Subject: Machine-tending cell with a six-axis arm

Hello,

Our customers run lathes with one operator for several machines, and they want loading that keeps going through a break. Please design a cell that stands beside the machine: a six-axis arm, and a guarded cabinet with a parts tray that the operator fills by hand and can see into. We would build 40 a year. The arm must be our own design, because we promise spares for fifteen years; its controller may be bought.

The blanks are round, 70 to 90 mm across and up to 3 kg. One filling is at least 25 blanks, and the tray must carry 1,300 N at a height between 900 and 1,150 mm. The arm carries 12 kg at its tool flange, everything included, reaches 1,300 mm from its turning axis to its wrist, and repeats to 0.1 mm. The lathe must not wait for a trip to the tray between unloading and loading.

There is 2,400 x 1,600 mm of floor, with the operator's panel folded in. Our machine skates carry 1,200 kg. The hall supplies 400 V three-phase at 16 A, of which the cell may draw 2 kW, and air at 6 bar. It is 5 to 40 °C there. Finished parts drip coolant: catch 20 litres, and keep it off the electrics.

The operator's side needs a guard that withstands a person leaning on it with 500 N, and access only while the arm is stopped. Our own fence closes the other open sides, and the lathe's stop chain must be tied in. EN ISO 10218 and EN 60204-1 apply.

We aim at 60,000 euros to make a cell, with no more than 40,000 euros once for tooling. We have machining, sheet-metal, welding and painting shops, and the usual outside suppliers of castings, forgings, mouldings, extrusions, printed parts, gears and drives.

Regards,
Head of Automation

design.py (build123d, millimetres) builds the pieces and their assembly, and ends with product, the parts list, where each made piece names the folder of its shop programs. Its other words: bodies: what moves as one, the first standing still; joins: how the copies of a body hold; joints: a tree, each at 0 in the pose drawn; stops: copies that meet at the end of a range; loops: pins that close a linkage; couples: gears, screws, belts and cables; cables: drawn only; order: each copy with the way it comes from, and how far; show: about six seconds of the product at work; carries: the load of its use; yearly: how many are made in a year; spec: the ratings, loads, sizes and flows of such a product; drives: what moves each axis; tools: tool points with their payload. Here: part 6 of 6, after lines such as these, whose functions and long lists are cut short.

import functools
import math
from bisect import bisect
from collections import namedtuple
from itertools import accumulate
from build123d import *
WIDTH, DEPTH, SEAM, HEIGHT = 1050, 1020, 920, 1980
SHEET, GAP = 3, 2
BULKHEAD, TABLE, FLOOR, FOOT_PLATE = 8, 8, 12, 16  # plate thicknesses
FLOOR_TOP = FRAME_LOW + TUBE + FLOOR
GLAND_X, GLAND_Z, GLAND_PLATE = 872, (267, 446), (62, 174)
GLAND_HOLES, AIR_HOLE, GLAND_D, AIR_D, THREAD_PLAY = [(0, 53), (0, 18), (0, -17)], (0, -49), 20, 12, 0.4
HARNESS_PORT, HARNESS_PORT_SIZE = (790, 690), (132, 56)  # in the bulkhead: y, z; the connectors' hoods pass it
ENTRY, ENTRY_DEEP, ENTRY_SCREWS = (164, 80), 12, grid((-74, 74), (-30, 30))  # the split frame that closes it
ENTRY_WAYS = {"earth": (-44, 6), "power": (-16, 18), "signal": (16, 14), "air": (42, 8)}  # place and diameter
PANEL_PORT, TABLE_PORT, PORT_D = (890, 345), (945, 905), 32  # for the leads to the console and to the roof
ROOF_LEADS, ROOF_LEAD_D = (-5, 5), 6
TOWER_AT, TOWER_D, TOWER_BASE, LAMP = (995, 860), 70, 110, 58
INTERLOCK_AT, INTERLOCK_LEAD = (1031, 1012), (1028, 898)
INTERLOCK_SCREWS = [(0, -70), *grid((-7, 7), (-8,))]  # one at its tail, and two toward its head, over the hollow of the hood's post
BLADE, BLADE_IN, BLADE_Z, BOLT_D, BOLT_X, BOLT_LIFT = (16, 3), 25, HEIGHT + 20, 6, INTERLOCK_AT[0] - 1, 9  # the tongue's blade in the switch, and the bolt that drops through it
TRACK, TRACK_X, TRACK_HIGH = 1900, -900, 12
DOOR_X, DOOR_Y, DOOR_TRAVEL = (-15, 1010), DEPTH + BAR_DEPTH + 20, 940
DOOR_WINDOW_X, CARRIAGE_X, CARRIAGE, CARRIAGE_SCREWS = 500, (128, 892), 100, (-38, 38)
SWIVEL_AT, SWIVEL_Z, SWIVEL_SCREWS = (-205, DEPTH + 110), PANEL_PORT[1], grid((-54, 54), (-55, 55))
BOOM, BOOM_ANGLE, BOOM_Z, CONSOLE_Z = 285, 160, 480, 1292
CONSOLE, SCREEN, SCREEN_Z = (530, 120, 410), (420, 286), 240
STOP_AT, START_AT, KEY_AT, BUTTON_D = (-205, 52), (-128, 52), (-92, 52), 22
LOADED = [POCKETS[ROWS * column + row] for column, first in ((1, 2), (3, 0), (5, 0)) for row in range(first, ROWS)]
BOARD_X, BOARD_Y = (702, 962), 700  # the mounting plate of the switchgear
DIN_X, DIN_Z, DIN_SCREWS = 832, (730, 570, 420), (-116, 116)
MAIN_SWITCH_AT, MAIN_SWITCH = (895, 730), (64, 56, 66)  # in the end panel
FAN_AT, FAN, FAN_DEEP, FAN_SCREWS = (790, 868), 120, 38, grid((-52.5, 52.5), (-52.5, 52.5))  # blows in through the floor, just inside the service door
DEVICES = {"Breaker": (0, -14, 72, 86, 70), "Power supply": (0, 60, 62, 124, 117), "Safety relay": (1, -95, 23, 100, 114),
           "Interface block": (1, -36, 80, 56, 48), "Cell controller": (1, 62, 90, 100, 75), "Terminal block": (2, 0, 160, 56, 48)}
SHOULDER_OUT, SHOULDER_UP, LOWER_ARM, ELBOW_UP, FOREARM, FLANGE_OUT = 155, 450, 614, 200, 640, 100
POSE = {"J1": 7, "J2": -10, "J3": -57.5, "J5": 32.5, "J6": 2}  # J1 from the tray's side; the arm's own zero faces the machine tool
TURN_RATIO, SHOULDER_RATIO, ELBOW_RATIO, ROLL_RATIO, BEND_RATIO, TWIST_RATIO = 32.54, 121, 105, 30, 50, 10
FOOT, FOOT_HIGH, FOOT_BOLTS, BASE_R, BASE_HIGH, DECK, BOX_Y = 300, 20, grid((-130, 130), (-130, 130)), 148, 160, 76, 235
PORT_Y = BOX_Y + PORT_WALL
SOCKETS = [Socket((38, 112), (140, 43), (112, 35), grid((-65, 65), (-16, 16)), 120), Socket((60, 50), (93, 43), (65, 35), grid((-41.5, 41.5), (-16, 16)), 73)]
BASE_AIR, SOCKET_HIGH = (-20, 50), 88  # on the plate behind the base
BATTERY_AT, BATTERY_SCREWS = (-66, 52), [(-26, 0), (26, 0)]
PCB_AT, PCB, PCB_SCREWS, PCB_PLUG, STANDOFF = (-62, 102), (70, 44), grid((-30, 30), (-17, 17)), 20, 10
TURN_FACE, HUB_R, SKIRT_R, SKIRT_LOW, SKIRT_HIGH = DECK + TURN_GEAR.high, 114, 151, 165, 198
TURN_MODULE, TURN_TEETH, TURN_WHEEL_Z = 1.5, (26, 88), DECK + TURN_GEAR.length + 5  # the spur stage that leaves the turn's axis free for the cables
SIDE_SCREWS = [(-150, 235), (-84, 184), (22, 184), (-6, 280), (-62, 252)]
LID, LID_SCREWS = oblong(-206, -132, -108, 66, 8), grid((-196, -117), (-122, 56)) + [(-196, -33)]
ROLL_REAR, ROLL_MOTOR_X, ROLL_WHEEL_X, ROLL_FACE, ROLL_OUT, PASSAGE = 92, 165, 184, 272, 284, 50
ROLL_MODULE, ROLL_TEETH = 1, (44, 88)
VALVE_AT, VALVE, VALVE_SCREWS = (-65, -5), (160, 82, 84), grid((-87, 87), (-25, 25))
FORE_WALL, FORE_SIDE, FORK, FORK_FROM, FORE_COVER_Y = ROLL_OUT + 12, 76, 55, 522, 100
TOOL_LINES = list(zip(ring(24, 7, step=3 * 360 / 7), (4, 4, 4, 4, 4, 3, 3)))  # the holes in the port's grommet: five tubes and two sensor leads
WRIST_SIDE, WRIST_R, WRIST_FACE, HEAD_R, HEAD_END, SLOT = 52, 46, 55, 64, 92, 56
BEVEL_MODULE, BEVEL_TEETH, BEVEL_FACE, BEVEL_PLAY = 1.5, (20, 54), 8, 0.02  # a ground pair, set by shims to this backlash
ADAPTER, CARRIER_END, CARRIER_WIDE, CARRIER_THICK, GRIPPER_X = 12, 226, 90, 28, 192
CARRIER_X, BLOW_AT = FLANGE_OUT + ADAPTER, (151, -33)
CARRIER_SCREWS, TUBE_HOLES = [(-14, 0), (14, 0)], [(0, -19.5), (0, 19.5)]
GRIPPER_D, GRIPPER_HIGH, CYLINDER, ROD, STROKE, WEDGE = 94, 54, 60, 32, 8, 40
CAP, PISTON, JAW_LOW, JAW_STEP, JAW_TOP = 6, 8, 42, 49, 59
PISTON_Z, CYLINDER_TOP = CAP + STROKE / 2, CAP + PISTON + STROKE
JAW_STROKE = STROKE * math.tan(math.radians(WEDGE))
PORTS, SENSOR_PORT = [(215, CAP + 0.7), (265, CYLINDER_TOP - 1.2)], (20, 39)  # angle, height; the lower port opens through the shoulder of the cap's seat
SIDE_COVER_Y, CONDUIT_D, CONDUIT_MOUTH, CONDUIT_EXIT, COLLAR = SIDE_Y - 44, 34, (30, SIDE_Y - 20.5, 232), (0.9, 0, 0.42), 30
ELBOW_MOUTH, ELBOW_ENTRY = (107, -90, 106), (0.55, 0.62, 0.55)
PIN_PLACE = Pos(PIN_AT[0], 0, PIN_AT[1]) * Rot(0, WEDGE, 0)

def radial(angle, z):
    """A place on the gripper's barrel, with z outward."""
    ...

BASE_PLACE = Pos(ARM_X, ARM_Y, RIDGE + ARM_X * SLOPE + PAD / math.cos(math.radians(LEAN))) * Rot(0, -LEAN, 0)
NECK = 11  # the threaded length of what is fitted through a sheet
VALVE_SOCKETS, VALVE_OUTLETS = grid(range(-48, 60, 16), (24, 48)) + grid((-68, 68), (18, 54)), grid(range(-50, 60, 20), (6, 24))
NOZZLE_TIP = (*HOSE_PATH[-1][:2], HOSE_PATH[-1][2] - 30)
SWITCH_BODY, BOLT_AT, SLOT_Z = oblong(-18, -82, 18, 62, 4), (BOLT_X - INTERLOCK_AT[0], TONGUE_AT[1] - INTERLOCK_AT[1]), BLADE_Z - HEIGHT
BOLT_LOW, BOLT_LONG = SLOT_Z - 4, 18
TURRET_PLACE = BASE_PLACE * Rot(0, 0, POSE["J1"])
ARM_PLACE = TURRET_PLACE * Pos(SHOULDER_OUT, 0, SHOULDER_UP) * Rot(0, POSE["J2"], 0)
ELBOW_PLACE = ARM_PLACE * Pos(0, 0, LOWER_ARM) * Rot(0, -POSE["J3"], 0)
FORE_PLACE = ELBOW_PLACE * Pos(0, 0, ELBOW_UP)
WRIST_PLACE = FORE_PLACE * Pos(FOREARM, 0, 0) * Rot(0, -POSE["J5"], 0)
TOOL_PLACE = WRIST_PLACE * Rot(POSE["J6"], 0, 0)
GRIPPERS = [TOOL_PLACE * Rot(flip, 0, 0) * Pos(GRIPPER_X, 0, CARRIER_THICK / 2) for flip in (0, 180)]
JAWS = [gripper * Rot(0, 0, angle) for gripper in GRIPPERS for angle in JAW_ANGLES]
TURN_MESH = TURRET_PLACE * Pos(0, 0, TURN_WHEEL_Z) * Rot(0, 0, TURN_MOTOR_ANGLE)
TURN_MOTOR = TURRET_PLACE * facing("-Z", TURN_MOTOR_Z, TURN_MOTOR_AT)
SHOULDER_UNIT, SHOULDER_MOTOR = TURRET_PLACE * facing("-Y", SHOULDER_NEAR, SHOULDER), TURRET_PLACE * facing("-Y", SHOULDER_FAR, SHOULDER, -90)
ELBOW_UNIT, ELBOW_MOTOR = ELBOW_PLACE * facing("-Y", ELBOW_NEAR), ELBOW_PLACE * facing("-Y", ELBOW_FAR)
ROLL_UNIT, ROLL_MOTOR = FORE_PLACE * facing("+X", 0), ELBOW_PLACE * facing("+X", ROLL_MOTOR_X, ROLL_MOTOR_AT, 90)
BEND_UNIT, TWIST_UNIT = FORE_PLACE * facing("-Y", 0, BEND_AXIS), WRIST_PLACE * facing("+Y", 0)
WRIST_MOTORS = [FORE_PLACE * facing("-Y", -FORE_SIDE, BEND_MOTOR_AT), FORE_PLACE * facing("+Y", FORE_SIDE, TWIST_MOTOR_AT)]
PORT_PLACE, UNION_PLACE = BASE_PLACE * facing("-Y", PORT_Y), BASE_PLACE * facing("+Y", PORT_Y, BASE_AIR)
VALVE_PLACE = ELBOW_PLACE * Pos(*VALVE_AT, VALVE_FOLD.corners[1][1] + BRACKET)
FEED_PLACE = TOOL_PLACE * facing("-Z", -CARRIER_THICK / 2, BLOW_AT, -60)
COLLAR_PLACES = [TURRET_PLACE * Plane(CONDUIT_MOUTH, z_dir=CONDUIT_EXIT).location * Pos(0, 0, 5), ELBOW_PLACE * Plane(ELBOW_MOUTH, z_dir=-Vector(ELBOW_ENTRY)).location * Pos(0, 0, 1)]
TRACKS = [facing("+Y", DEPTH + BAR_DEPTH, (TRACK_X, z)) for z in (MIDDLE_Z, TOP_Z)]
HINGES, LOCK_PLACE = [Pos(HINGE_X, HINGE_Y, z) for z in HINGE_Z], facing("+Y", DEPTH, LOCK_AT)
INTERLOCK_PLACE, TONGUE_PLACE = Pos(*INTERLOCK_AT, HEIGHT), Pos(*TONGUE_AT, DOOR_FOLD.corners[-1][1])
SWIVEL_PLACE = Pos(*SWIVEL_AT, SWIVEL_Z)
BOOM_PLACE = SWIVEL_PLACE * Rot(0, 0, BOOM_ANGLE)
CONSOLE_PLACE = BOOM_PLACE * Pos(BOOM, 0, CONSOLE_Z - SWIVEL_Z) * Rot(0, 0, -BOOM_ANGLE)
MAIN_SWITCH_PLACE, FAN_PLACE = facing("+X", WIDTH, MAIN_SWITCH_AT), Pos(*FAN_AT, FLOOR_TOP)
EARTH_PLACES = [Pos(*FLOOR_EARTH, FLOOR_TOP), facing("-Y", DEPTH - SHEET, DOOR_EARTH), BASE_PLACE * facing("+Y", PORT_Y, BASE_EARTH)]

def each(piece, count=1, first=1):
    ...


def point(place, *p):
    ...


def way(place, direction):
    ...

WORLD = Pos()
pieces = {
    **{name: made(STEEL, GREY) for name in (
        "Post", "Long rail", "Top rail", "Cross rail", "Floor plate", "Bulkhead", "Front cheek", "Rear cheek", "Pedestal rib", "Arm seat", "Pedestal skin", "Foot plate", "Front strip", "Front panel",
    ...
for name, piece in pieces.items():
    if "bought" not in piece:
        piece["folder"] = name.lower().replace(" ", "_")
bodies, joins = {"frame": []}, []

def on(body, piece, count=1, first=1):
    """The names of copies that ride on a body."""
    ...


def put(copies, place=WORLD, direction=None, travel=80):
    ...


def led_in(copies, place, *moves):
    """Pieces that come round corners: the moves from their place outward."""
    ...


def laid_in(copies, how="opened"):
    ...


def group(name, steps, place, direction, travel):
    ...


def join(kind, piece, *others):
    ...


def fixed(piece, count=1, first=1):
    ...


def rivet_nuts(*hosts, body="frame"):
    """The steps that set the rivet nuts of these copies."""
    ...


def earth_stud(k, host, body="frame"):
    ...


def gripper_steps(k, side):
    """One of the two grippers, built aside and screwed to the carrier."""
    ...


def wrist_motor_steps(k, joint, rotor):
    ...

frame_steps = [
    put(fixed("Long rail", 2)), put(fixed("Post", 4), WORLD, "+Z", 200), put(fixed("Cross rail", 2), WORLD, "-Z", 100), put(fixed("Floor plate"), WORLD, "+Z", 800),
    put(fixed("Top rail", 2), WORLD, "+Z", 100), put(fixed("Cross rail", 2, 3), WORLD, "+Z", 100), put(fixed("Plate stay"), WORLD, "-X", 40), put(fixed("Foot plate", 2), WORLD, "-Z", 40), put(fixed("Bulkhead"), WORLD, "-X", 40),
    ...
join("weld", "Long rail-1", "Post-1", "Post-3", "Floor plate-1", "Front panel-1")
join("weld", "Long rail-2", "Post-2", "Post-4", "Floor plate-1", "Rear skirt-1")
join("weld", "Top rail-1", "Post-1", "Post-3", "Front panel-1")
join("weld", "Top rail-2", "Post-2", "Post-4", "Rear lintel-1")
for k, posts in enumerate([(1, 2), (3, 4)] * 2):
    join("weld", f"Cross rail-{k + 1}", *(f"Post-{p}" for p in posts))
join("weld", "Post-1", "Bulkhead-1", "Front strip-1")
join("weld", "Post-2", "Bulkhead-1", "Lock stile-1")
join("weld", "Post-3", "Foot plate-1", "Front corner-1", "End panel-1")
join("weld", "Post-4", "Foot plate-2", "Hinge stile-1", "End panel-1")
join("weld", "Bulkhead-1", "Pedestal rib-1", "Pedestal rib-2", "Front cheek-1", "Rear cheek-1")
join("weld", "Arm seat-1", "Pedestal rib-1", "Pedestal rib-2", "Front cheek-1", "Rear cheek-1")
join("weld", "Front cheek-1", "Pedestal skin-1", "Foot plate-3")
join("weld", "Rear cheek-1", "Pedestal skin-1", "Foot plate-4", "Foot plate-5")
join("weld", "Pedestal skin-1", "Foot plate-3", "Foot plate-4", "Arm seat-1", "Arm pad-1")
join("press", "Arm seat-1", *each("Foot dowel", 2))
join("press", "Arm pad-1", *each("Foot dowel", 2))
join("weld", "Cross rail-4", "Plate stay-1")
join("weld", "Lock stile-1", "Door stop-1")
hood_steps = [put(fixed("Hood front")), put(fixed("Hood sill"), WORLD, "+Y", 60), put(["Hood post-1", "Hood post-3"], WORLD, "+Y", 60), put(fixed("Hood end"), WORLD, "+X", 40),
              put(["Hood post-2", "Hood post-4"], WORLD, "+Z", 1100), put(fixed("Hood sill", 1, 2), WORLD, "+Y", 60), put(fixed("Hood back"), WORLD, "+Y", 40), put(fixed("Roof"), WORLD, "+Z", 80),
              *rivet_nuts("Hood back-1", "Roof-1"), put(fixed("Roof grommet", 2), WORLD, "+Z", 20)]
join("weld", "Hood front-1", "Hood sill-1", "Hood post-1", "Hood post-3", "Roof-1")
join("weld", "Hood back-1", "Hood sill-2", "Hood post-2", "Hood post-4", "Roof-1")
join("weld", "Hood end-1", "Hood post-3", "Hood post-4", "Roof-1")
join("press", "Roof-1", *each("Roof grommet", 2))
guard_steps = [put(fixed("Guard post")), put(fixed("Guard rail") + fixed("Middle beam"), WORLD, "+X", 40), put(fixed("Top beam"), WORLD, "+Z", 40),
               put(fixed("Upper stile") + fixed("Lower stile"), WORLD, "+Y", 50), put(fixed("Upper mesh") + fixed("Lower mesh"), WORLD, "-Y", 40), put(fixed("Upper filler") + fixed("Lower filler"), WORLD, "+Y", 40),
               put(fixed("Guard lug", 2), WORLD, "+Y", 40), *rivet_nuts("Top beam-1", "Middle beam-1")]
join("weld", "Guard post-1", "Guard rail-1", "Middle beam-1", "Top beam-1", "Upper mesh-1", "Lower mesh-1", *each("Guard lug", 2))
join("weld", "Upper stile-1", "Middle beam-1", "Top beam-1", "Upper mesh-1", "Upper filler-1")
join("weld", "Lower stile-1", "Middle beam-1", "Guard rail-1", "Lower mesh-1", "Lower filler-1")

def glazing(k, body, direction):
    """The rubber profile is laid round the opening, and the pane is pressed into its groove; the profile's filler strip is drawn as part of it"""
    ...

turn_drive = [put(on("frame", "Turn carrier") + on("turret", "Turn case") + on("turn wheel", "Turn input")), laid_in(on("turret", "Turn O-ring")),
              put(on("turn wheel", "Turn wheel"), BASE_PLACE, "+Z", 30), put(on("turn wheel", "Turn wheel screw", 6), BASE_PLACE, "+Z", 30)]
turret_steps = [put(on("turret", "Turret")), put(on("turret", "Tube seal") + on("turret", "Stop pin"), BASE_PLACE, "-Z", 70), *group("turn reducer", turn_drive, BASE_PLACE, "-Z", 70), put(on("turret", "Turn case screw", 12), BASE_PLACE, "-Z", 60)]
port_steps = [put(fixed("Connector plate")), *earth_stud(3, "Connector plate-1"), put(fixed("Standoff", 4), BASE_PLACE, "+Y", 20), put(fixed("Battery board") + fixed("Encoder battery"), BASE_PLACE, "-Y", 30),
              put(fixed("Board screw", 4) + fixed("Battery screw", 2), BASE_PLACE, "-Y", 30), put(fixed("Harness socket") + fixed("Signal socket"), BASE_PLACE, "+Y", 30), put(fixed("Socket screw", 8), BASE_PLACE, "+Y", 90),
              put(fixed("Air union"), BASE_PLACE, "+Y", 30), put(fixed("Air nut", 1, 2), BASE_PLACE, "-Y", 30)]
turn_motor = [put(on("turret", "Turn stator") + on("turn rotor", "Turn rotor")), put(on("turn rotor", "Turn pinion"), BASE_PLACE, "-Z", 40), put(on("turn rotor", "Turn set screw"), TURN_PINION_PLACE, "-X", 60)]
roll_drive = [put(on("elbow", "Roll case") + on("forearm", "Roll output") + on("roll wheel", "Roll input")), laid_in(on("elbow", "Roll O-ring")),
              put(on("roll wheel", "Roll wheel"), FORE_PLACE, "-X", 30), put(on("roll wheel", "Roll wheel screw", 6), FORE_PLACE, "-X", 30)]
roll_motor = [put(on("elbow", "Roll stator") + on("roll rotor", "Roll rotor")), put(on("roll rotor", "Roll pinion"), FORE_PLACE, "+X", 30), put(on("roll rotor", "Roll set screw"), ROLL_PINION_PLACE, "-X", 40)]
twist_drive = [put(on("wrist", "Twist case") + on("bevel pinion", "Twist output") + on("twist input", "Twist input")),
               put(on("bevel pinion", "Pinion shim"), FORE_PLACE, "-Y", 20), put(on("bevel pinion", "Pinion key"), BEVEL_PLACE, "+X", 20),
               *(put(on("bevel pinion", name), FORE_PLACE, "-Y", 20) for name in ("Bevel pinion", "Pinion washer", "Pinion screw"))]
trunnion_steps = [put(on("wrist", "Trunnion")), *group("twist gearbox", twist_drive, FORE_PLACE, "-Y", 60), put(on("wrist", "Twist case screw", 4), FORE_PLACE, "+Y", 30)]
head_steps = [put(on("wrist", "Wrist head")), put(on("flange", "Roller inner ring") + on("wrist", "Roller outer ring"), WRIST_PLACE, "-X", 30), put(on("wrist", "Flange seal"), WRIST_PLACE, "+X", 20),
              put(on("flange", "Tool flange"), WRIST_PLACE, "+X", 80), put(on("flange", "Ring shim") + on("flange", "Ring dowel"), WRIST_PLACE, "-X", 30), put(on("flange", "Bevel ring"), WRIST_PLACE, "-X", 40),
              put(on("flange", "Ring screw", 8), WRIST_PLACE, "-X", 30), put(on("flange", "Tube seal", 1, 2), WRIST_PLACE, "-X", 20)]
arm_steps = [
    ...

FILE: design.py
    put(on("lower arm", "Lower arm"), ARM_PLACE, "-Y", 80), put(on("lower arm", "Shoulder case screw", 9) + on("lower arm", "Sunk case screw", 3), ARM_PLACE, "-Y", 100), put(on("lower arm", "Grease plug", 2), ARM_PLACE, "-Y", 40),
    *group("elbow reducer", [put(on("elbow", "Elbow carrier") + on("lower arm", "Elbow case") + on("elbow rotor", "Elbow input")), laid_in(on("lower arm", "Elbow O-ring"))], ARM_PLACE, "+Y", 60),
    put(on("lower arm", "Elbow case screw", 12), ARM_PLACE, "+Y", 60),
    *group("elbow housing", [put(on("elbow", "Elbow housing")), put(on("elbow", "Reducer dowel", 1, 2), ELBOW_PLACE, "-Y", 20), put(on("elbow", "Grease plug", 1, 7), ELBOW_PLACE, "-X", 30)], ARM_PLACE, "+Y", 160),
    put(on("elbow", "Elbow pressure ring"), ARM_PLACE, "+Y", 110), put(on("elbow", "Elbow carrier screw", 9), ARM_PLACE, "+Y", 140),
    put(on("elbow", "Elbow stator") + on("elbow rotor", "Elbow rotor"), ARM_PLACE, "+Y", 80), put(on("elbow", "Elbow motor screw", 4), ARM_PLACE, "+Y", 160),
    *group("roll reducer", roll_drive, FORE_PLACE, "+X", 120), put(on("elbow", "Roll case screw", 12), FORE_PLACE, "+X", 30),
    put(on("elbow", "Roll tube"), FORE_PLACE, "-X", 220), *group("roll motor", roll_motor, FORE_PLACE, "-X", 280), put(on("elbow", "Roll motor screw", 4), FORE_PLACE, "-X", 250),
    *group("forearm", [put(on("forearm", "Forearm")), put(on("forearm", "Roll seal"), FORE_PLACE, "-X", 20)], FORE_PLACE, "+X", 30),
    put(on("forearm", "Forearm pressure ring"), FORE_PLACE, "+X", 430), put(on("forearm", "Forearm screw", 8), FORE_PLACE, "+X", 430), put(on("forearm", "Forearm grommet"), FORE_PLACE, "+X", 200),
    put(on("wrist", "Wrist body"), FORE_PLACE, "+X", 130),
    put(on("forearm", "Bend case") + on("wrist", "Bend output") + on("bend input", "Bend input"), FORE_PLACE, "-Y", 50), put(on("forearm", "Bend case screw", 8), FORE_PLACE, "-Y", 50),
    put(on("wrist", "Wrist screw", 8), FORE_PLACE, "+Y", 150), *group("trunnion", trunnion_steps, FORE_PLACE, "+Y", 60), put(on("wrist", "Trunnion screw", 4), FORE_PLACE, "+Y", 60),
    put(on("wrist", "Trunnion inner ring") + on("forearm", "Trunnion outer ring"), FORE_PLACE, "+Y", 40),
    led_in(on("wrist", "Wrist liner"), WRIST_PLACE, (-50, 0, 0), (0, 0, -130)), put(on("wrist", "Wear sleeve"), WRIST_PLACE, "+X", 50),
    *group("wrist head", head_steps, WRIST_PLACE, "+X", 70), put(on("wrist", "Head screw", 4), WRIST_PLACE, "+X", 60),
    put(on("bend input", "Pulley key", 1, 3), BEND_UNIT, "+X", 20), put(on("bend input", "Wrist pulley"), FORE_PLACE, "-Y", 30), put(on("bend input", "Pulley set screw", 1, 3), BEND_UNIT, "-X", 40),
    put(on("twist input", "Pulley key", 1, 4), TWIST_UNIT, "+X", 20), put(on("twist input", "Wrist pulley", 1, 2), FORE_PLACE, "+Y", 30), put(on("twist input", "Pulley set screw", 1, 4), TWIST_UNIT, "-X", 40),
    *wrist_motor_steps(0, "Bend", "bend rotor"), *wrist_motor_steps(1, "Twist", "twist rotor"),
    laid_in(on("forearm", "Bend belt") + on("forearm", "Twist belt"), "wound"),  # the endless belts are laid on with their motors slid forward, and these are then drawn back and screwed tight
    put(on("forearm", "Near belt cover"), FORE_PLACE, "-Y", 40), put(on("forearm", "Belt cover screw", 5), FORE_PLACE, "-Y", 40),
    put(on("forearm", "Far belt cover"), FORE_PLACE, "+Y", 40), put(on("forearm", "Belt cover screw", 5, 6), FORE_PLACE, "+Y", 40),
    put(on("elbow", "Elbow lid"), ARM_PLACE, "+Y", 160), put(on("elbow", "Elbow lid screw", 2), ARM_PLACE, "+Y", 160), put(on("elbow", "Elbow grommet"), ARM_PLACE, "+Y", 160),
    put(on("elbow", "Elbow cover"), ARM_PLACE, "-Y", 130), put(on("elbow", "Elbow cover screw", 2), ARM_PLACE, "-Y", 90),
    put(on("turret", "Turret lid"), BASE_PLACE, "+Z", 60), put(on("turret", "Turret lid screw", len(LID_SCREWS)) + on("turret", "Lid cap"), BASE_PLACE, "+Z", 60),
    put(on("turret", "Turret cover"), TURRET_PLACE, "-Y", 60), put(on("turret", "Turret cover screw", len(SIDE_SCREWS)), TURRET_PLACE, "-Y", 70),
    *(put(on(link, "Conduit grommet", 1, k + 1), COLLAR_PLACES[k], "+Z", 40) for k, link in enumerate(("turret", "elbow"))),
    put(on("lower arm", "Conduit clamp"), ARM_PLACE, "-Y", 40), put(on("lower arm", "Clamp sleeve", 4), ARM_PLACE, "-Y", 70), put(on("lower arm", "Clamp screw", 4), ARM_PLACE, "-Y", 70),
    put(on("elbow", "Valve bracket"), ELBOW_PLACE, "-X", 280), put(on("elbow", "Bracket screw", 2), ELBOW_PLACE, "-X", 280),
    put(on("elbow", "Valve block") + on("elbow", "Sensor socket", len(VALVE_SOCKETS)), ELBOW_PLACE, "+Z", 200), put(on("elbow", "Valve screw", 4), ELBOW_PLACE, "+Z", 200),
    *group("adapter", [put(on("flange", "Adapter")), put(on("flange", "Flange dowel") + on("flange", "Carrier dowel", 2), WRIST_PLACE, "+X", 30)], WRIST_PLACE, "+X", 30),
    put(on("flange", "Adapter screw", 8), WRIST_PLACE, "+X", 30),
    *group("carrier", [put(on("flange", "Carrier")), put(on("flange", "Gripper dowel", 2), TOOL_PLACE, "+Z", 50)], WRIST_PLACE, "+X", 30), put(on("flange", "Carrier screw", 2), WRIST_PLACE, "+X", 140),
    put(on("flange", "Air fitting", 1, 5), TOOL_PLACE, "-Z", 30), *gripper_steps(0, "upper"), *gripper_steps(1, "lower"),
    put(on("flange", "Blow hose") + on("flange", "Blow nozzle"), TOOL_PLACE, "-Y", 90),
]
join("press", "Base-1", "Cable tube-1")
join("press", "Connector plate-1", *each("Standoff", 4))
join("press", "Turret-1", "Tube seal-1", "Motor grommet-1", "Stop pin-1", "Reducer dowel-1")
join("press", "Turret lid-1", "Lid cap-1")
join("press", "Turret cover-1", "Conduit grommet-1")
join("press", "Elbow cover-1", "Conduit grommet-2")
join("press", "Elbow housing-1", "Roll tube-1", "Reducer dowel-2")
# The liner is bedded all round in oil-proof silicone liquid gasket, which shuts the bevel gears' room off from the slot; the head goes on before this sets, so that its seal centres the nose.
# The wear sleeve is bonded on with epoxy.
join("glue", "Wrist liner-1", "Wrist body-1", "Wear sleeve-1")
join("snap", "Wrist liner-1", "Wrist body-1")
join("press", "Trunnion-1", "Trunnion inner ring-1")
join("press", "Forearm-1", "Trunnion outer ring-1", "Roll seal-1", "Forearm grommet-1")
join("press", "Wrist head-1", "Roller outer ring-1", "Flange seal-1")
join("press", "Tool flange-1", "Roller inner ring-1", "Ring dowel-1")
join("press", "Bevel ring-1", "Tube seal-2")
join("press", "Adapter-1", "Flange dowel-1", *each("Carrier dowel", 2))
join("press", "Carrier-1", *each("Gripper dowel", 2))

switchgear = [put(fixed("Mounting plate")), *rivet_nuts("Mounting plate-1"),
              put(fixed("Top-hat rail", 3) + fixed("Air unit"), WORLD, "+Y", 40), put(fixed("Rail screw", 6) + fixed("Air unit screw", 2), WORLD, "+Y", 80),
              *(put(fixed(name), WORLD, "+X", 280) for name in DEVICES)]
for name, (row, *_) in DEVICES.items():
    join("clamp", f"Top-hat rail-{row + 1}", name + "-1")
pan_steps = [put(fixed("Drip pan")), put(fixed("Pan end", 2), WORLD, "+Z", 40), put(fixed("Drain cock"), WORLD, "-X", 30), put(fixed("Drain nut"), WORLD, "+X", 30)]
table_steps = [put(fixed("Table")), laid_in(fixed("Table seal"), "wound"), put(fixed("Table grommet"), WORLD, "+Z", 40), *group("drip pan", pan_steps, WORLD, "+Z", 40),
               put(fixed("Leg O-ring", 6), WORLD, "+Z", 40), put(fixed("Tray leg", 6), WORLD, "+Z", 60), put(fixed("Tray screw", 6), WORLD, "-Z", 40)]
join("weld", "Drip pan-1", *each("Pan end", 2))
join("glue", "Table-1", "Table seal-1")
join("press", "Table-1", "Table grommet-1")
service_steps = [put(on("service door", "Service door")), *earth_stud(2, "Service door-1", "service door"), *rivet_nuts("Service door-1", body="service door"),
                 put(on("service door", "Lock housing") + on("lock", "Lock handle") + on("lock", "Lock keys"), WORLD, "+Y", 60), put(on("service door", "Gland nut", 1, 4), WORLD, "-Y", 60)]
gland_steps = [put(fixed("Gland plate")), put(fixed("Blind plug", 2) + fixed("Supply gland") + fixed("Air coupling"), WORLD, "-Y", 30), put(fixed("Gland nut", 3) + fixed("Air nut"), WORLD, "+Y", 30)]
console_steps = [put(fixed("Swivel bracket") + fixed("Swivel cap") + on("support arm", "Support arm") + on("support arm", "Boom cap") + on("console", "Console") + on("console", "Console corner", 4)),
                 put(on("console", "Touch panel") + on("console", "Emergency stop") + on("console", "Start button") + on("console", "Mode switch"), WORLD, "-Y", 90),
                 put(on("console", "Panel screw", 4) + on("console", "Button nut", 3), WORLD, "+Y", 140), put(on("console", "Console back"), WORLD, "+Y", 30)]
for copy in each("Workpiece", len(LOADED)):
    join("rests", copy, "Tray plate-1")
join("rests", "Tray grid-1", "Tray plate-1")  # it lies by its weight, captive under the heads of its shoulder screws

OUT_OF_HOOD = (-1800, 0, 0)
order = [
    *frame_steps, *(step for k in range(1, 6) for step in group(f"foot {k}", [put(fixed("Levelling foot", 1, k)), put(fixed("Foot nut", 1, k), WORLD, "+Z", 70)], WORLD, "-Z", 130)),
    put(fixed("Harness grommet"), WORLD, "-X", 30), put(fixed("Entry screw", 4), WORLD, "-X", 40), led_in(fixed("Bulkhead grommet"), WORLD, (120, 0, 0), (0, 0, 800)), put(fixed("Arm controller"), WORLD, "+Z", 800), put(fixed("Controller screw", 4), WORLD, "+Z", 800),
    led_in(fixed("Main switch"), WORLD, (-120, 0, 0), (0, 0, 300)), put(fixed("Main switch handle"), WORLD, "+X", 30),
    {"group": "switchgear", "steps": switchgear}, led_in(["@switchgear"], WORLD, (0, 20, 0), (0, 0, 800)),
    led_in(fixed("Mounting plate screw", 2), WORLD, (0, 0, 24), (0, 140, 0), (0, 0, 800)), led_in(fixed("Stay screw", 2), WORLD, (0, 40, 0), (0, 0, 100)),
    led_in(fixed("Filter fan"), WORLD, (0, 0, 60), (0, 300, 0)), led_in(fixed("Fan screw", 4), WORLD, (0, 0, 60), (0, 300, 0)),  # by the service door's opening
    *group("gland plate", gland_steps, WORLD, "-Y", 40), put(fixed("Blank gland plate"), WORLD, "-Y", 30), put(fixed("Gland plate screw", 8), WORLD, "-Y", 30),
    put(fixed("Rear blank"), WORLD, "+Y", 30), put(fixed("Gland plate screw", 2, 9), WORLD, "+Y", 30),
    *group("service door", service_steps, WORLD, "+Y", 80), put(fixed("Fixed leaf") + on("service door", "Moving leaf"), WORLD, "+Y", 30),
    put(fixed("Fixed leaf", 1, 2) + on("service door", "Moving leaf", 1, 2), WORLD, "+Y", 30), put(fixed("Hinge screw", 4) + on("service door", "Hinge screw", 4, 5), WORLD, "+Y", 30),
    *(led_in(on("lock", name), WORLD, (0, -60, 0), (0, 0, 600)) for name in ("Lock cam", "Cam washer", "Cam screw")),
    *group("table", table_steps, WORLD, "+Z", 60), put(fixed("Table screw", 4), WORLD, "+Z", 40), put(fixed("Tray plate"), WORLD, "+Z", 40), put(fixed("Tray screw", 6, 7), WORLD, "+Z", 40),
    put(fixed("Tray grid"), WORLD, "+Z", 40), put(fixed("Grid screw", 6), WORLD, "+Z", 40), put(fixed("Workpiece", len(LOADED)), WORLD, "+Z", 70),
    {"group": "arm", "steps": arm_steps}, put("@arm", BASE_PLACE, "+Z", 600),
    *(led_in(fixed(name, 1, k + 1), BASE_PLACE, (0, 0, 60), (math.copysign(45, x), 0, 0), (0, math.copysign(900, y), 0)) for name in ("Foot washer", "Foot bolt") for k, (x, y) in enumerate(FOOT_BOLTS)),
    *group("hood", hood_steps, WORLD, "+Z", 1000), *(led_in(fixed("Sill screw", 6)[side::2], WORLD, (0, 0, 50), (0, inward, 0), OUT_OF_HOOD) for side, inward in enumerate((60, -60))),
    *group("guard", guard_steps, WORLD, "+Y", 120), *(led_in(fixed("Beam screw", 8)[row::2], WORLD, (0, -70, 0), (0, 0, up), OUT_OF_HOOD) for row, up in enumerate((10, -100))),
    put(fixed("Guard screw", 2), WORLD, "+Y", 50), *glazing(1, "frame", "-Y"), *glazing(2, "frame", "+X"),
    put(fixed("Door track") + on("loading door", "Door carriage", 2), WORLD, "+Y", 40), put(fixed("Door track", 1, 2) + on("loading door", "Door carriage", 2, 3), WORLD, "+Y", 40),
    put(fixed("Track screw", 16), WORLD, "+Y", 40),
    *group("loading door", [put(on("loading door", "Loading door")), *rivet_nuts("Loading door-1", body="loading door"), *glazing(3, "loading door", "+Y"), put(on("loading door", "Door handle"), WORLD, "+Y", 30),
                            put(on("loading door", "Handle screw", 2), WORLD, "+Y", 90)], WORLD, "+Y", 80),
    put(on("loading door", "Door screw", 8), WORLD, "+Y", 30), put(fixed("Door jamb"), WORLD, "+X", 80), put(fixed("Jamb screw", 3), WORLD, "+Y", 80),
    put(fixed("Door interlock") + on("guard lock", "Interlock bolt"), WORLD, "+Z", 60), put(fixed("Tower stand"), WORLD, "+Z", 60), put(fixed("Interlock screw", len(INTERLOCK_SCREWS)) + fixed("Tower screw", 2), WORLD, "+Z", 100),
    put(on("loading door", "Interlock tongue"), WORLD, "-X", 40) | {"aside": {"Interlock bolt-1": [0, 0, BOLT_LIFT]}}, put(on("loading door", "Tongue screw", 2), WORLD, "+Z", 40),
    put([f"{name}-1" for name in ("Tower base", "Green lamp", "Amber lamp", "Red lamp", "Tower cap")], WORLD, "+Z", 40),
    *group("console", console_steps, WORLD, "+Y", 200), put(fixed("Swivel screw", 4), WORLD, "+Y", 200),
]


def joint(name, parent, child, place, axis, span=None, kind="hinge", origin=(0, 0, 0), **more):
    return {"name": name, "type": kind, "on": parent, "moves": child, "at": point(place, *origin), "axis": way(place, axis), **({"range": list(span)} if span else {}), **more}


def about_pose(low, high, now):
    return low - now, high - now


joints = [
    joint("J1", "frame", "turret", BASE_PLACE, "+Z", about_pose(-170, 170, 90 + POSE["J1"]), origin=(0, 0, TURN_FACE)),
    joint("J2", "turret", "lower arm", ARM_PLACE, "+Y", about_pose(-90, 155, POSE["J2"]), origin=(0, -90, 0)),
    joint("J3", "lower arm", "elbow", ELBOW_PLACE, "-Y", about_pose(-85, 150, POSE["J3"]), origin=(0, -90, 0)),
    joint("J4", "elbow", "forearm", FORE_PLACE, "+X", (-200, 200), origin=(ROLL_FACE, 0, 0)),
    joint("J5", "forearm", "wrist", WRIST_PLACE, "-Y", about_pose(-150, 150, POSE["J5"])),
    joint("J6", "wrist", "flange", WRIST_PLACE, "+X", about_pose(-455, 455, POSE["J6"]), origin=(WRIST_FACE, 0, 0)),
    joint("turn wheel", "turret", "turn wheel", TURN_MESH, "+Z"), joint("turn rotor", "turret", "turn rotor", TURN_MOTOR, "-Z"),
    joint("shoulder rotor", "turret", "shoulder rotor", SHOULDER_MOTOR, "-Z"), joint("elbow rotor", "elbow", "elbow rotor", ELBOW_MOTOR, "+Z"),
    joint("roll wheel", "elbow", "roll wheel", FORE_PLACE, "+X", origin=(240, 0, 0)), joint("roll rotor", "elbow", "roll rotor", ROLL_MOTOR, "+Z"),
    joint("bend input", "forearm", "bend input", BEND_UNIT, "+Z", origin=(0, 0, 72)), joint("bend rotor", "forearm", "bend rotor", WRIST_MOTORS[0], "+Z"),
    joint("bevel pinion", "wrist", "bevel pinion", TWIST_UNIT, "+Z", origin=(0, 0, 56)), joint("twist input", "wrist", "twist input", TWIST_UNIT, "+Z", origin=(0, 0, 70)),
    joint("twist rotor", "forearm", "twist rotor", WRIST_MOTORS[1], "+Z"),
    *(joint(side + " grip", "flange", side + " piston", place, "+Z", (-STROKE / 2, STROKE / 2), "slide", (0, 0, PISTON_Z)) for side, place in zip(("upper", "lower"), GRIPPERS)),
    *(joint(name, "flange", name, place, "+X", (-JAW_STROKE / 2, JAW_STROKE / 2), "slide", (35, 0, JAW_STEP)) for name, place in zip([f"{side} jaw {k}" for side in ("upper", "lower") for k in (1, 2, 3)], JAWS)),
    joint("loading door", "frame", "loading door", TRACKS[1], "-X", (0, DOOR_TRAVEL), "slide", (CARRIAGE_X[0] - TRACK_X, 0, 8), after={"guard lock": BOLT_LIFT}, holds_by="hand"),
    joint("guard lock", "frame", "guard lock", INTERLOCK_PLACE, "+Z", (0, BOLT_LIFT), "slide", (*BOLT_AT, BOLT_LOW + BOLT_LONG), holds_by=["Door interlock-1", "Interlock bolt-1"]),
    joint("lock", "service door", "lock", LOCK_PLACE, "+Z", (0, 90), holds_by=["Lock housing-1", "Lock handle-1"]),
    joint("service door", "frame", "service door", HINGES[0], "-Z", (0, 120), after={"lock": 90}, holds_by="hand"),
    joint("panel arm", "frame", "support arm", SWIVEL_PLACE, "-Z", (0, 70), origin=(0, 0, 45), holds_by=["Swivel bracket-1", "Support arm-1"]),
    joint("panel", "support arm", "console", CONSOLE_PLACE, "+Z", (0, 270), after={"panel arm": 70}, holds_by=["Support arm-1", "Console-1"]),
]
couples = [
    {"follows": "turn wheel", "drive": "J1", "ratio": -TURN_RATIO, "between": ["Turn input-1", "Turn case-1"], "unit": True},
    {"follows": "turn rotor", "drive": "turn wheel", "ratio": -TURN_TEETH[1] / TURN_TEETH[0], "between": ["Turn pinion-1", "Turn wheel-1"]},
    {"follows": "shoulder rotor", "drive": "J2", "ratio": -SHOULDER_RATIO, "between": ["Shoulder input-1", "Shoulder case-1"], "unit": True},
    {"follows": "elbow rotor", "drive": "J3", "ratio": ELBOW_RATIO, "between": ["Elbow input-1", "Elbow carrier-1"], "unit": True},
    {"follows": "roll wheel", "drive": "J4", "ratio": -ROLL_RATIO, "between": ["Roll input-1", "Roll output-1"], "unit": True},
    {"follows": "roll rotor", "drive": "roll wheel", "ratio": -ROLL_TEETH[1] / ROLL_TEETH[0], "between": ["Roll pinion-1", "Roll wheel-1"]},
    {"follows": "bend input", "drive": "J5", "ratio": -BEND_RATIO, "between": ["Bend input-1", "Bend output-1"], "unit": True},
    {"follows": "bend rotor", "drive": "bend input", "between": ["Motor pulley-1", "Wrist pulley-1"], "belt": "Bend belt-1"},
    # the pinion lies on the axis of J5, so its motor also turns with J5, which the controller makes up for; here it follows J6 alone
    {"follows": "bevel pinion", "drive": "J6", "ratio": -BEVEL_TEETH[1] / BEVEL_TEETH[0], "between": ["Bevel pinion-1", "Bevel ring-1"]},
    {"follows": "twist input", "drive": "bevel pinion", "ratio": TWIST_RATIO, "between": ["Twist input-1", "Twist output-1"], "unit": True},
    {"follows": "twist rotor", "drive": "twist input", "between": ["Motor pulley-2", "Wrist pulley-2"], "belt": "Twist belt-1"},
]
loops = [{"between": [f"{side} jaw {k + 1}", side + " piston"], "type": "slot", "at": point(jaw * PIN_PLACE, 0, 0, 14), "axis": way(jaw, "+Y"), "along": way(jaw * PIN_PLACE, "+Z")}
         for side, jaws in (("upper", JAWS[:3]), ("lower", JAWS[3:])) for k, jaw in enumerate(jaws)]

# ---------------------------------------------------------------- cables and tubes


def via(body, place, *points):
    return [(body, Vector(point(place, *p))) for p in points]


def headings(route):
    """The direction at each point: that of the circle through it and its neighbours."""
    steps = [b - a for (_, a), (_, b) in zip(route, route[1:])]
    return [(a * b.length ** 2 + b * a.length ** 2).normalized() for a, b in zip(steps[:1] + steps, steps + steps[-1:])]


def lane(route, k, spread=3.9):
    """The k-th cable of a bundle that follows the route."""
    side, out = Vector(1, 2, 3), []
    for (body, middle), heading in zip(route, headings(route)):
        side = (side - heading * side.dot(heading)).normalized()
        out.append((body, middle + side.rotate(Axis((0, 0, 0), heading), 137.5 * k) * (spread * math.sqrt(k + 0.5))))
    return out


def cable(d, finish, *runs):
    route = [station for run in runs for station in run]
    return {"d": d, "finish": finish, "through": [[body, [round(c, 1) for c in p], [round(c, 3) for c in h]] for (body, p), h in zip(route, headings(route))]}


def cabinet(*points):
    return via("frame", WORLD, *points)


def base(*points):
    return via("frame", BASE_PLACE, *points)


def turret(*points):
    return via("turret", TURRET_PLACE, *points)


def elbow(*points):
    return via("elbow", ELBOW_PLACE, *points)


def forearm(*points):
    return via("forearm", FORE_PLACE, *points)


def terminal(name, end, along=0, out=32):
    """A straight lead-out from the top (1) or bottom (-1) of a device on the rails."""
    row, x, _, high, _ = DEVICES[name]
    return cabinet(*((DIN_X + x + along, BOARD_Y + SHEET + out, DIN_Z[row] + end * (high / 2 + free)) for free in (0, 4)))


def switch_terminal(end):
    return via("frame", MAIN_SWITCH_PLACE, *((0, end * (MAIN_SWITCH[1] / 2 + free), -36) for free in (0, 4)))


def earth_lug(k, body, *away):
    """From the nut of an earth stud outward; the ring lug under the nut is left off"""
    return via(body, EARTH_PLACES[k], *((away[0] * r, away[1] * r, z) for r, z in ((5, 4), (16, 6))))


def jumper(d, finish, start, end, *between):
    return cable(d, finish, terminal(*start), cabinet(*between), terminal(*end)[::-1])


SHEATH, AIR_BLUE, LIGHT_GREY, EARTH, CONTROL_BLUE = "black rubber", "#1e8fe0 plastic", "#d9d5cc plastic", "#8fb820 plastic", "#20388c plastic"
UP_THE_TUBE = base((34, 166, 28), (22, 120, 19), (4, 62, 18), (0, 38, 19), (0, 11, 30), (0, 0, 57), (0, 0, 130)) + turret((0, 0, 198))
TO_THE_MOTORS = turret((6, -2, 226), (38, -8, 235), (78, -10, 236), (108, -6, 266), (118, 18, 295), (118, 48, 300))
TO_THE_CONDUIT = turret((-3, -11, 225), (-10, -37, 235), (-26, -80, 231), (-38, -114, 225), (-30, -143, 219), (-2, -155, 219))
CONDUIT = (turret((CONDUIT_MOUTH[0] - 8, CONDUIT_MOUTH[1], CONDUIT_MOUTH[2] - 4), (54, -158, 243), (94, -172, 274), (124, -188, 320))
           + via("lower arm", ARM_PLACE, (-22, -195, -62), (-8, -195, 2), (-15, -192, 70), (-36, -186, 160), (-46, -183, 246), (-48, -183, 322), (-66, -185, 390), (-76, -186, 455), (-60, -187, 516), (-20, -187, 564))
           + elbow((42, -177, 22), (73, -134, 68), *(tuple(Vector(ELBOW_MOUTH) + Vector(ELBOW_ENTRY) * along) for along in (-24, 4))))
UNDER_THE_MOTOR = elbow((117, -66, 128), (111, -52, 149), (90, -47, 156), (66, -46, 156))
INTO_THE_PASSAGE = elbow((40, -36, 163), (29, -18, 182), (44, -4, 197))
PASSAGE_WAY = elbow((72, 0, ELBOW_UP), (160, 0, ELBOW_UP)) + forearm((300, 0, 0), (350, 0, 0))
THROUGH_THE_WRIST = forearm((FOREARM - 50, 0, -2)) + via("wrist", WRIST_PLACE, (0, 0, 2), (36, 0, 0)) + via("flange", TOOL_PLACE, (66, 0, 0))

# diameter and last run of each motor's power and brake cable, and of its encoder cable
MOTOR_RUNS = {
    "J1": ((7, turret((108, 76, 296), (82, 85, 292), (53, 85, 292))), (4, turret((110, 76, 308), (84, 85, 322), (47, 85, 324)))),
    "J2": ((7, turret((122, 90, 300), (140, 140, 312), (154, 161, 340), (155, 162, 367))), (4, turret((124, 100, 302), (142, 170, 320), (154, 198, 350), (155, 200, 373)))),
    "J3": ((7, elbow((128, -64, 113), (137, -42, 105), (142, -14, 93), (146, 18, 70), (146, 52, 64), (140, 90, 66), (100, 128, 92), (45, 134, 116), (8, 134, 98), (0, 134, 68))),
           (4, elbow((128, -66, 104), (136, -42, 98), (141, -14, 86), (144, 18, 62), (144, 52, 57), (138, 96, 58), (96, 156, 84), (40, 166, 102), (6, 166, 86), (0, 166, 62)))),
    "J4": ((5, elbow((36, -56, 170), (22, -64, 220), (42, -66, 268), (78, -66, 277), (93, -66, 262), (94, -66, 248))),
           (4, elbow((40, -60, 172), (30, -68, 215), (36, -68, 254), (54, -67, 266), (63, -66, 255), (64, -66, 242)))),
    "J5": ((5, forearm((400, 20, 2), (432, 18, 8), (448, 4, 18), (463, 0, 19))), (4, forearm((400, 26, 0), (432, 31, 10), (448, 32, 18), (463, 32, 19)))),
    "J6": ((5, forearm((378, -2, 15), (394, 0, 19), (406.5, 0, 19))), (4, forearm((376, -20, 8), (392, -31, 18), (406.5, -32, 19)))),
}
LANES = {"J3": 0, "J4": 2, "J5": 4, "J6": 6, "J1": 10, "J2": 12}


def to_the_elbow(k):
    return lane(UP_THE_TUBE + TO_THE_CONDUIT + CONDUIT, k)


def motor_cable(axis, encoder):
    (d, last), k = MOTOR_RUNS[axis][encoder], LANES[axis] + encoder
    x, z = SOCKETS[encoder].at[0] + 4 * (LANES[axis] - 6), SOCKETS[encoder].at[1]
    first = base((x, PORT_Y - 14, z), (x, BOX_Y - 18, z - 1), *([] if encoder else [(x - 4, BOX_Y - 44, z - 22), (x - 10, BOX_Y - 52, z - 52)]))
    if axis in ("J1", "J2"):
        return cable(d, SHEATH, first, lane(UP_THE_TUBE + TO_THE_MOTORS[:1], k), lane(TO_THE_MOTORS, k - 10)[1:], last)
    beyond = [] if axis == "J3" else lane(UNDER_THE_MOTOR, k - 2, 3.2) + (lane(INTO_THE_PASSAGE + PASSAGE_WAY, k - 4, 3.2) if axis != "J4" else [])
    return cable(d, SHEATH, first, to_the_elbow(k), beyond, last)


def tool_line(k, d, finish, first, gripper, shift, last):
    """From the valve terminal through the hollow forearm and wrist, and out by one of the adapter's two holes."""
    out = via("flange", GRIPPERS[gripper] * Pos(-GRIPPER_X, shift[0], shift[1] - CARRIER_THICK / 2), (86, 0, 10), (FLANGE_OUT, 0, 18.5), (CARRIER_X + 1, 0, TUBE_HOLES[1][1]))
    sealed = forearm(*((x, *TOOL_LINES[k][0]) for x in (FORK_FROM - 60, FORK_FROM - 16, FORK_FROM + 10, FORK_FROM + 18)))
    return cable(d, finish, first, lane(PASSAGE_WAY, k + 4, 3.2), sealed, lane(THROUGH_THE_WRIST, k + 4, 3.2), out, last)


def valve_outlet(k):
    x, y = VALVE_OUTLETS[k + 4]
    loop = via("elbow", VALVE_PLACE, (x, y, VALVE[2] + 5), (x, y, VALVE[2] + 20), (x + 6, y, VALVE[2] + 66 - 3 * k), (x + 34, y - 2, VALVE[2] + 88 - 5 * k))
    return loop + elbow((18, 6, 250 - 3 * k), (34, 4, 222), (50, 2, 205))


def gripper_port(k, port):
    round_the_barrel = [(-66, -8, 7)] if port == 0 else [(-68, -5, 13), (-60, -24, 20), (-46, -45, 21)]
    return via("flange", GRIPPERS[k], *round_the_barrel) + via("flange", GRIPPERS[k] * radial(*PORTS[port]), (0, -18, 10), (0, -10, 10))


def jaw_sensor_lead(k):
    x, z = VALVE_SOCKETS[13 - k]
    first = via("elbow", VALVE_PLACE, (x, -45, z), (x + 1, -53, z + 1), (x + 12, -62, z + 12), (x + 34, -48, 82)) + elbow((30, -24, 196), (50, -8, 202))
    last = via("flange", GRIPPERS[k], (-68, 8, 11), (-52, 32, 16), (-20, 52, 21), (14, 55, 28)) + via("flange", GRIPPERS[k] * radial(*SENSOR_PORT), (0, 14, 3), (0, 4, 3))
    return tool_line(5 + k, 3, SHEATH, first, k, (2.6, 2.4), last)


def entry(name):
    """Outward through one of the ways of the frame on the bulkhead."""
    return cabinet(*((x, HARNESS_PORT[0] + ENTRY_WAYS[name][0], HARNESS_PORT[1]) for x in (22, BULKHEAD, -ENTRY_DEEP, -ENTRY_DEEP - 12)))

def harness(k, name):
    """From the controller through the bulkhead to one of the two connectors on the arm's base."""
    (aside, d), (x, level) = ENTRY_WAYS[name], SOCKETS[k].at
    y = HARNESS_PORT[0] + aside
    return cable(d, SHEATH, cabinet((96, y, 668), (84, y, 669)), entry(name), cabinet((-84, y + 22, 682 - 14 * k), (-156, 866 + 10 * k, 652 - 38 * k)),
                 base((x + 28, BOX_Y + 166, level + 2), (x + 2, BOX_Y + 116, level), (x, PORT_Y + SOCKET_HIGH, level)))


def roof_lead(k, finish, *top):
    x, y = TABLE_PORT[0], TABLE_PORT[1] + ROOF_LEADS[k]
    return cable(ROOF_LEAD_D, finish, terminal("Terminal block", 1, 30 + 8 * k, 24),
                 cabinet((880, 760, 478), (935, 860, 560), *((x, y, z) for z in (850, 900, 930, 960)), (1000, 940, 1080), *((1018, 946 + 7 * k, z) for z in (1250, 1420, 1590, 1760)), *top))


SUPPLY_Z, AIR_Z = GLAND_Z[0] + GLAND_HOLES[2][1], GLAND_Z[0] + AIR_HOLE[1]
# Supply rails
#   400 V three-phase, 16 A: supply cable 5 x 1.5 mm2 through the gland; its live cores go to the main switch in the end panel and on to the breaker, its earth core to the terminal block,
#     and from there to the controller, to the power supply and to the studs on frame, service door and arm base.
#     Breaker - arm controller (1.5 kVA, 4 A), which stays on, with its fans, encoders and 24 V, as long as the main switch is; breaker - power supply.
#   24 V, 10 A: power supply - fused terminals - safety relay, cell controller, console, signal tower, door interlock, air unit and filter fan (4 A in all);
#     the valve terminal takes its 24 V from the arm controller.
#   200 V drives and 24 V brakes: the controller's six amplifiers (peak 17 A on J1 and J3, 30 A on J2, 6 A on J4 to J6) and six brake outputs (0.3 to 0.9 A),
#     behind its two servo power contactors, by the power harness to the upper connector (18 phases, 12 brake wires and earth),
#     and from there by one plugged cable to each motor and its brake.
#   5 V encoders: the controller's feedback inputs, by the signal harness to the lower connector and one cable to each motor; with the supply off,
#     the 3.6 V battery holds their counts through the battery board.
#   Air, 6 bar: coupling - air unit - union on the base - valve terminal - two tubes to each gripper and one to the blow-off hose.
#     The terminal's check valves keep a part gripped when the air is dumped.
# Inputs and stops
#   The two jaw sensors go to the valve terminal, whose lead runs with the signal harness to the controller; the pressure switch goes to the cell controller.
#   Emergency stop, door interlock and the interface block's two stop loops, two channels each, go to the safety relay. It drops the dump valve and opens the controller's
#     safety inputs: the controller brakes the arm, then opens its servo power contactors and closes the brakes.
#   The interface block takes the leads that are laid on site, by the two spare holes of the gland plate: the machine tool's stop chain and its door, chuck and cycle signals
#     (these to the cell controller), and the gate switch or scanner of the fence that closes the arm's open sides. Until both loops are wired the drives stay off.
#   The cell controller frees the loading door's bolt only when the arm is parked and its drives are off; they come on again only with the door shut and bolted.
#   The filter fan runs whenever the main switch is on; the other fans are the controller's own.
cables = [
    cable(10, LIGHT_GREY, cabinet((1046, -96, 5), (1026, -96, 26), (980, -90, 101), (924, -82, 186), (888, -68, 236), *((GLAND_X, y, SUPPLY_Z) for y in (-38, -30, 12, 30)),
                                  (900, 300, 230), (1000, 600, 320), (1014, 820, 520), (1014, 890, 650)), switch_terminal(-1)[::-1]),
    cable(5, EARTH, cabinet((1000, 600, 320), (1000, 690, 410), (975, 735, 478), (915, 735, 474)), terminal("Terminal block", 1, 70)[::-1]),
    cable(8, SHEATH, switch_terminal(1), cabinet((1008, 886, 792), (980, 858, 806), (930, 846, 770), (870, 836, 680), (826, 790, 646), (811, 744, 660)), terminal("Breaker", -1, -8)[::-1]),
    cable(8, SHEATH, terminal("Breaker", 1, -10), cabinet((796, 740, 806), (764, 756, 806), (742, 775, 760), (736, 785, 684), (718, 785, 652), (694, 785, 648))),
    jumper(5, SHEATH, ("Breaker", 1, 20), ("Power supply", 1), (846, 735, 806), (872, 735, 820), (890, 735, 808)),
    jumper(4, EARTH, ("Power supply", -1, -15, 44), ("Terminal block", 1, 60), (884, 748, 648), (906, 750, 640), (944, 752, 634), (958, 752, 570), (942, 752, 502), (906, 750, 476), (894, 741, 462)),
    jumper(5, CONTROL_BLUE, ("Power supply", -1, 10), ("Terminal block", 1, 50), (912, 735, 646), (946, 735, 636), (956, 735, 570), (940, 738, 500), (892, 738, 474)),
    jumper(4, CONTROL_BLUE, ("Terminal block", 1, 20), ("Cell controller", -1, -20), (863, 735, 484)),
    jumper(4, CONTROL_BLUE, ("Terminal block", 1, -72), ("Safety relay", -1), (748, 735, 484)),
    jumper(4, CONTROL_BLUE, ("Safety relay", 1), ("Interface block", 1, -20), (744, 735, 638), (760, 735, 640), (773, 735, 624)),
    jumper(4, CONTROL_BLUE, ("Interface block", 1, 20), ("Cell controller", 1, -30), (822, 735, 626), (838, 735, 641), (856, 735, 639)),
    cable(4, LIGHT_GREY, terminal("Safety relay", -1, 0, 60), cabinet((730, 763, 498), (712, 763, 492), (694, 763, 492))),
    cable(6, "#2f9a4a plastic", terminal("Cell controller", -1, 0, 44), cabinet((880, 765, 490), (820, 800, 476), (730, 810, 470), (694, 810, 470))),
    cable(4, LIGHT_GREY, terminal("Terminal block", -1, -40), cabinet((792, 731, 348))),
    cable(5, EARTH, terminal("Terminal block", -1, 74), cabinet((916, 752, 345), (930, 768, 260), (930, 782, 208)), earth_lug(0, "frame", 0, -1)[::-1]),
    cable(4, EARTH, earth_lug(0, "frame", 0, 1), cabinet((926, 880, 230), (905, 925, 330)), via("service door", WORLD, (885, 975, 340), (880, 1000, 295)), earth_lug(1, "service door", 0, 1)[::-1]),
    cable(4, CONTROL_BLUE, terminal("Terminal block", -1, 60), cabinet((896, 765, 356), (894, 815, 290), (884, 852, 222), (866, 864, 206), (FAN_AT[0] + FAN / 2, FAN_AT[1], FLOOR_TOP + 15))),
    cable(5, EARTH, terminal("Terminal block", -1, -74), cabinet((750, 738, 370), (722, 745, 360), (694, 745, 360))),
    cable(8, AIR_BLUE, cabinet((GLAND_X, 8, AIR_Z), (GLAND_X, 40, AIR_Z), (930, 400, 200), (995, 660, 240), (975, 724, 284), (930, 731, 290), (892, 731, 290))),
    cable(8, AIR_BLUE, cabinet((772, 731, 290), (756, 734, 290), (728, 775, 296), (715, 860, 330), (640, 905, 420), (130, 896, 630), (66, 850, 680)),
          entry("air"), cabinet((-76, 832, 660), (-190, 820, 540)),
          base((BASE_AIR[0] + 14, BOX_Y + 84, BASE_AIR[1]), (BASE_AIR[0], BOX_Y + 46, BASE_AIR[1]), (BASE_AIR[0], PORT_Y + 20, BASE_AIR[1]))),
    harness(0, "power"), harness(1, "signal"),
    cable(6, EARTH, cabinet((96, 746, 660), (80, 746, 662)), entry("earth"), cabinet((-90, 746, 696), (-200, 738, 690)), base((-16, BOX_Y + 30, 148)), earth_lug(2, "frame", 1, 0)[::-1]),
    cable(9, LIGHT_GREY, terminal("Terminal block", -1, 0), cabinet((826, 760, 360), (780, 860, 348), (600, *PANEL_PORT), (60, *PANEL_PORT), (-60, *PANEL_PORT), (-170, 920, SWIVEL_Z), (SWIVEL_AT[0], DEPTH - 30, SWIVEL_Z)),
          via("frame", SWIVEL_PLACE, (0, -32, 0), (0, -9, 9), (0, 0, 32)), via("support arm", BOOM_PLACE, (0, 0, 103), (9, 0, 126), (32, 0, 135), (BOOM - 32, 0, 135), (BOOM - 9, 0, 144), (BOOM, 0, 167), (BOOM, 0, 200), (BOOM, 0, 900)),
          via("console", CONSOLE_PLACE, (0, 0, 20), (0, 0, 60), (0, -10, SCREEN_Z - SCREEN[1] / 2 + 12))),
    *(cable(4, LIGHT_GREY, via("console", CONSOLE_PLACE, (0, 0, 20), (-10, 10, 50), (x + 30, 22, z + 6), (x + 4, 8, z), (x, 45 - CONSOLE[1] / 2, z))) for x, z in (STOP_AT, START_AT, KEY_AT)),
    roof_lead(0, LIGHT_GREY, (1000, 880, 1905), (*TOWER_AT, HEIGHT - 24), (*TOWER_AT, HEIGHT + 8), (*TOWER_AT, HEIGHT + 84)),
    roof_lead(1, SHEATH, (1026, 906, 1925), (*INTERLOCK_LEAD, HEIGHT - 2), (INTERLOCK_LEAD[0], 906, HEIGHT + 20), (INTERLOCK_LEAD[0], 930, HEIGHT + 28)),

    *(cable(1.6, finish, via("frame", PORT_PLACE * Pos(side, side, 0), *run)) for finish, side in (("#c02020 plastic", 1.25), (SHEATH, -1.25)) for run in (
        [(BATTERY_AT[0], BATTERY_AT[1] + 14, 18), (BATTERY_AT[0] - 4, BATTERY_AT[1] + 26, 25), (PCB_AT[0] - 18, PCB_AT[1] - 8, 32), (PCB_AT[0] - PCB_PLUG - side, PCB_AT[1], 19)],
        [(PCB_AT[0] + PCB_PLUG - side, PCB_AT[1], 19), (PCB_AT[0] + 28, PCB_AT[1] - 2, 34), (10, 72, 38), (33, 61, 28), (36, 59, 14)])),
    cable(CONDUIT_D, "#141414 rubber", CONDUIT),  # the corrugated conduit is drawn smooth
    *(motor_cable(axis, encoder) for axis in MOTOR_RUNS for encoder in (0, 1)),
    cable(8, AIR_BLUE, base((BASE_AIR[0], PORT_Y - NECK, BASE_AIR[1]), (BASE_AIR[0] + 2, BOX_Y - 24, BASE_AIR[1] - 2)), to_the_elbow(8), lane(UNDER_THE_MOTOR, 6, 3.2),
          elbow((36, -54, 138), (12, -62, 100), (-36, -58, 78), (-111, -34, 72), (-172, -12, 84), (-192, -5, 122), (-172, -5, 151), (-145, -5, 155))),
    cable(7, LIGHT_GREY, base((SOCKETS[1].at[0] - 24, PORT_Y - 14, SOCKETS[1].at[1] - 6), (SOCKETS[1].at[0] - 24, BOX_Y - 20, SOCKETS[1].at[1] - 8)), to_the_elbow(9), lane(UNDER_THE_MOTOR, 7, 3.2),
          elbow((42, -58, 138), (22, -72, 102), (-20, -80, 76), (-64, -82, 72), (-98, -84, 96), (-110, -76, 130), (-113, -62, 139), (-113, -50, 140))),
    *(tool_line(2 * k + port, 4, AIR_BLUE, valve_outlet(2 * k + port), k, (-2.1, 4.1 * port - 1.6), gripper_port(k, port)) for k in (0, 1) for port in (0, 1)),
    tool_line(4, 4, AIR_BLUE, valve_outlet(4), 1, (2.1, -1.6), via("flange", FEED_PLACE, (6, -32, 8), (0, -18, 10), (0, -10, 10))),
    jaw_sensor_lead(0), jaw_sensor_lead(1),
    cable(4, SHEATH, forearm((312, -30, -56), (336, -30, -68), (390, -30, -74), (424, -30, -60), (436, -30, -46))),  # a spare lead, tied under the forearm; its ties and its plugs are left off
]


def pose(*angles, **more):
    return {f"J{k + 1}": angle for k, angle in enumerate(angles)} | {name.replace("_", " "): value for name, value in more.items()}


OVER_TRAY, AT_BLANK, DRAWN_BACK = (-2.8, 1.49, -3.9, -0.84, 5.44, -0.25), (-2.67, 5.41, -8.01, -0.54, 13.47, -0.5), (-3.2, -68.8, -12.6, -2.1, -56.2, 0.9)
BEFORE_MACHINE, AT_CHUCK = (-90, -35, -2.4, 25, -16, -41), (-103.4, 19.4, 29.1, -10.4, 5.7, -99)
OPEN, GRIP = -STROKE / 2, 2.25
# The arm takes a blank from the tray, draws back out of the hood and swings to the machine tool; there it takes the finished part with the other gripper,
# turns its wrist and loads the blank. Once it is parked again, the bolt frees the loading door, and the operator opens and shuts it.
show = [{"move": move, "seconds": seconds} for move, seconds in (
    (pose(*OVER_TRAY, lower_grip=OPEN, upper_grip=OPEN), 0.3), (pose(*AT_BLANK), 0.35), (pose(lower_grip=GRIP), 0.2), (pose(*OVER_TRAY), 0.3), (pose(*DRAWN_BACK), 0.65), (pose(*BEFORE_MACHINE), 0.65),
    (pose(*AT_CHUCK), 0.6), (pose(upper_grip=GRIP), 0.2), (pose(J6=AT_CHUCK[5] + 180), 0.5), (pose(lower_grip=OPEN), 0.2), (pose(*BEFORE_MACHINE), 0.6),
    (pose(*DRAWN_BACK), 0.65), (pose(*[0] * 6, lower_grip=0, upper_grip=0), 0.65),
    (pose(guard_lock=BOLT_LIFT), 0.1), (pose(loading_door=DOOR_TRAVEL), 0.7), (pose(loading_door=0), 0.7), (pose(guard_lock=0), 0.1))]

product = {
    "name": "Machine-tending cell with a six-axis arm",
    "yearly": 40,
    "pieces": pieces, "bodies": bodies, "joins": joins, "joints": joints, "couples": couples, "loops": loops, "cables": cables, "order": order,
    "stops": [{"joint": "loading door", "at": 0, "between": ["Loading door-1", "Door jamb-1"]}, {"joint": "loading door", "at": DOOR_TRAVEL, "between": ["Door carriage-3", "Door track-2"]},
              *({"joint": "guard lock", "at": lift, "between": ["Interlock bolt-1", "Door interlock-1"]} for lift in (0, BOLT_LIFT)),
              {"joint": "service door", "at": 0, "between": ["Service door-1", "Door stop-1"]},
              *({"joint": side + " grip", "at": end * STROKE / 2, "between": [f"Piston-{k}", f"{stop}-{k}"]} for k, side in ((1, "upper"), (2, "lower")) for end, stop in ((-1, "Gripper cap"), (1, "Gripper body")))],
    # rated: the motor's torque through its gearing at 80%, or the reducer's rating if that is less
    "drives": [
        {"joint": "J1", "by": ["Turn stator-1", "Turn rotor-1"], "rated": 280, "peak": 840, "speed": 260, "brake": True},
        {"joint": "J2", "by": ["Shoulder stator-1", "Shoulder rotor-1"], "rated": 600, "peak": 1500, "speed": 230, "brake": True},
        {"joint": "J3", "by": ["Elbow stator-1", "Elbow rotor-1"], "rated": 245, "peak": 610, "speed": 260, "brake": True},
        {"joint": "J4", "by": ["Roll stator-1", "Roll rotor-1"], "rated": 30, "peak": 90, "speed": 470, "brake": True},
        {"joint": "J5", "by": ["Bend stator-1", "Bend rotor-1"], "rated": 26, "peak": 55, "speed": 470, "brake": True},
        {"joint": "J6", "by": ["Twist stator-1", "Twist rotor-1"], "rated": 15, "peak": 35, "speed": 700, "brake": True, "with": "J5"},
        *({"joint": side + " grip", "by": [f"Gripper body-{k}", f"Piston-{k}"], "rated": 1200, "peak": 1690, "speed": 70} for k, side in ((1, "upper"), (2, "lower"))),
    ],
    "tools": [{"on": "Tool flange-1", "at": point(WRIST_PLACE, FLANGE_OUT, 0, 0), "payload_kg": 12}],
    "show": show,
    "carries": [{"on": ["Tray plate-1"], "newtons": 1300}],  # the tray's own rating; with a part in each gripper the arm's 12 kg allow parts of 3 kg
    "spec": {"grams": 1009000, "volts": 400, "watts": 2000, "loads": [{"in": f"Gripper body-{k}", "bar": 6} for k in (1, 2)],
             "flows": [{"of": "air", "bar": 6, "in": point(FEED_PLACE, 0, -8, 10), "out": point(TOOL_PLACE * Pos(NOZZLE_TIP), 0, 0, 2), "bore": 2}]},
}
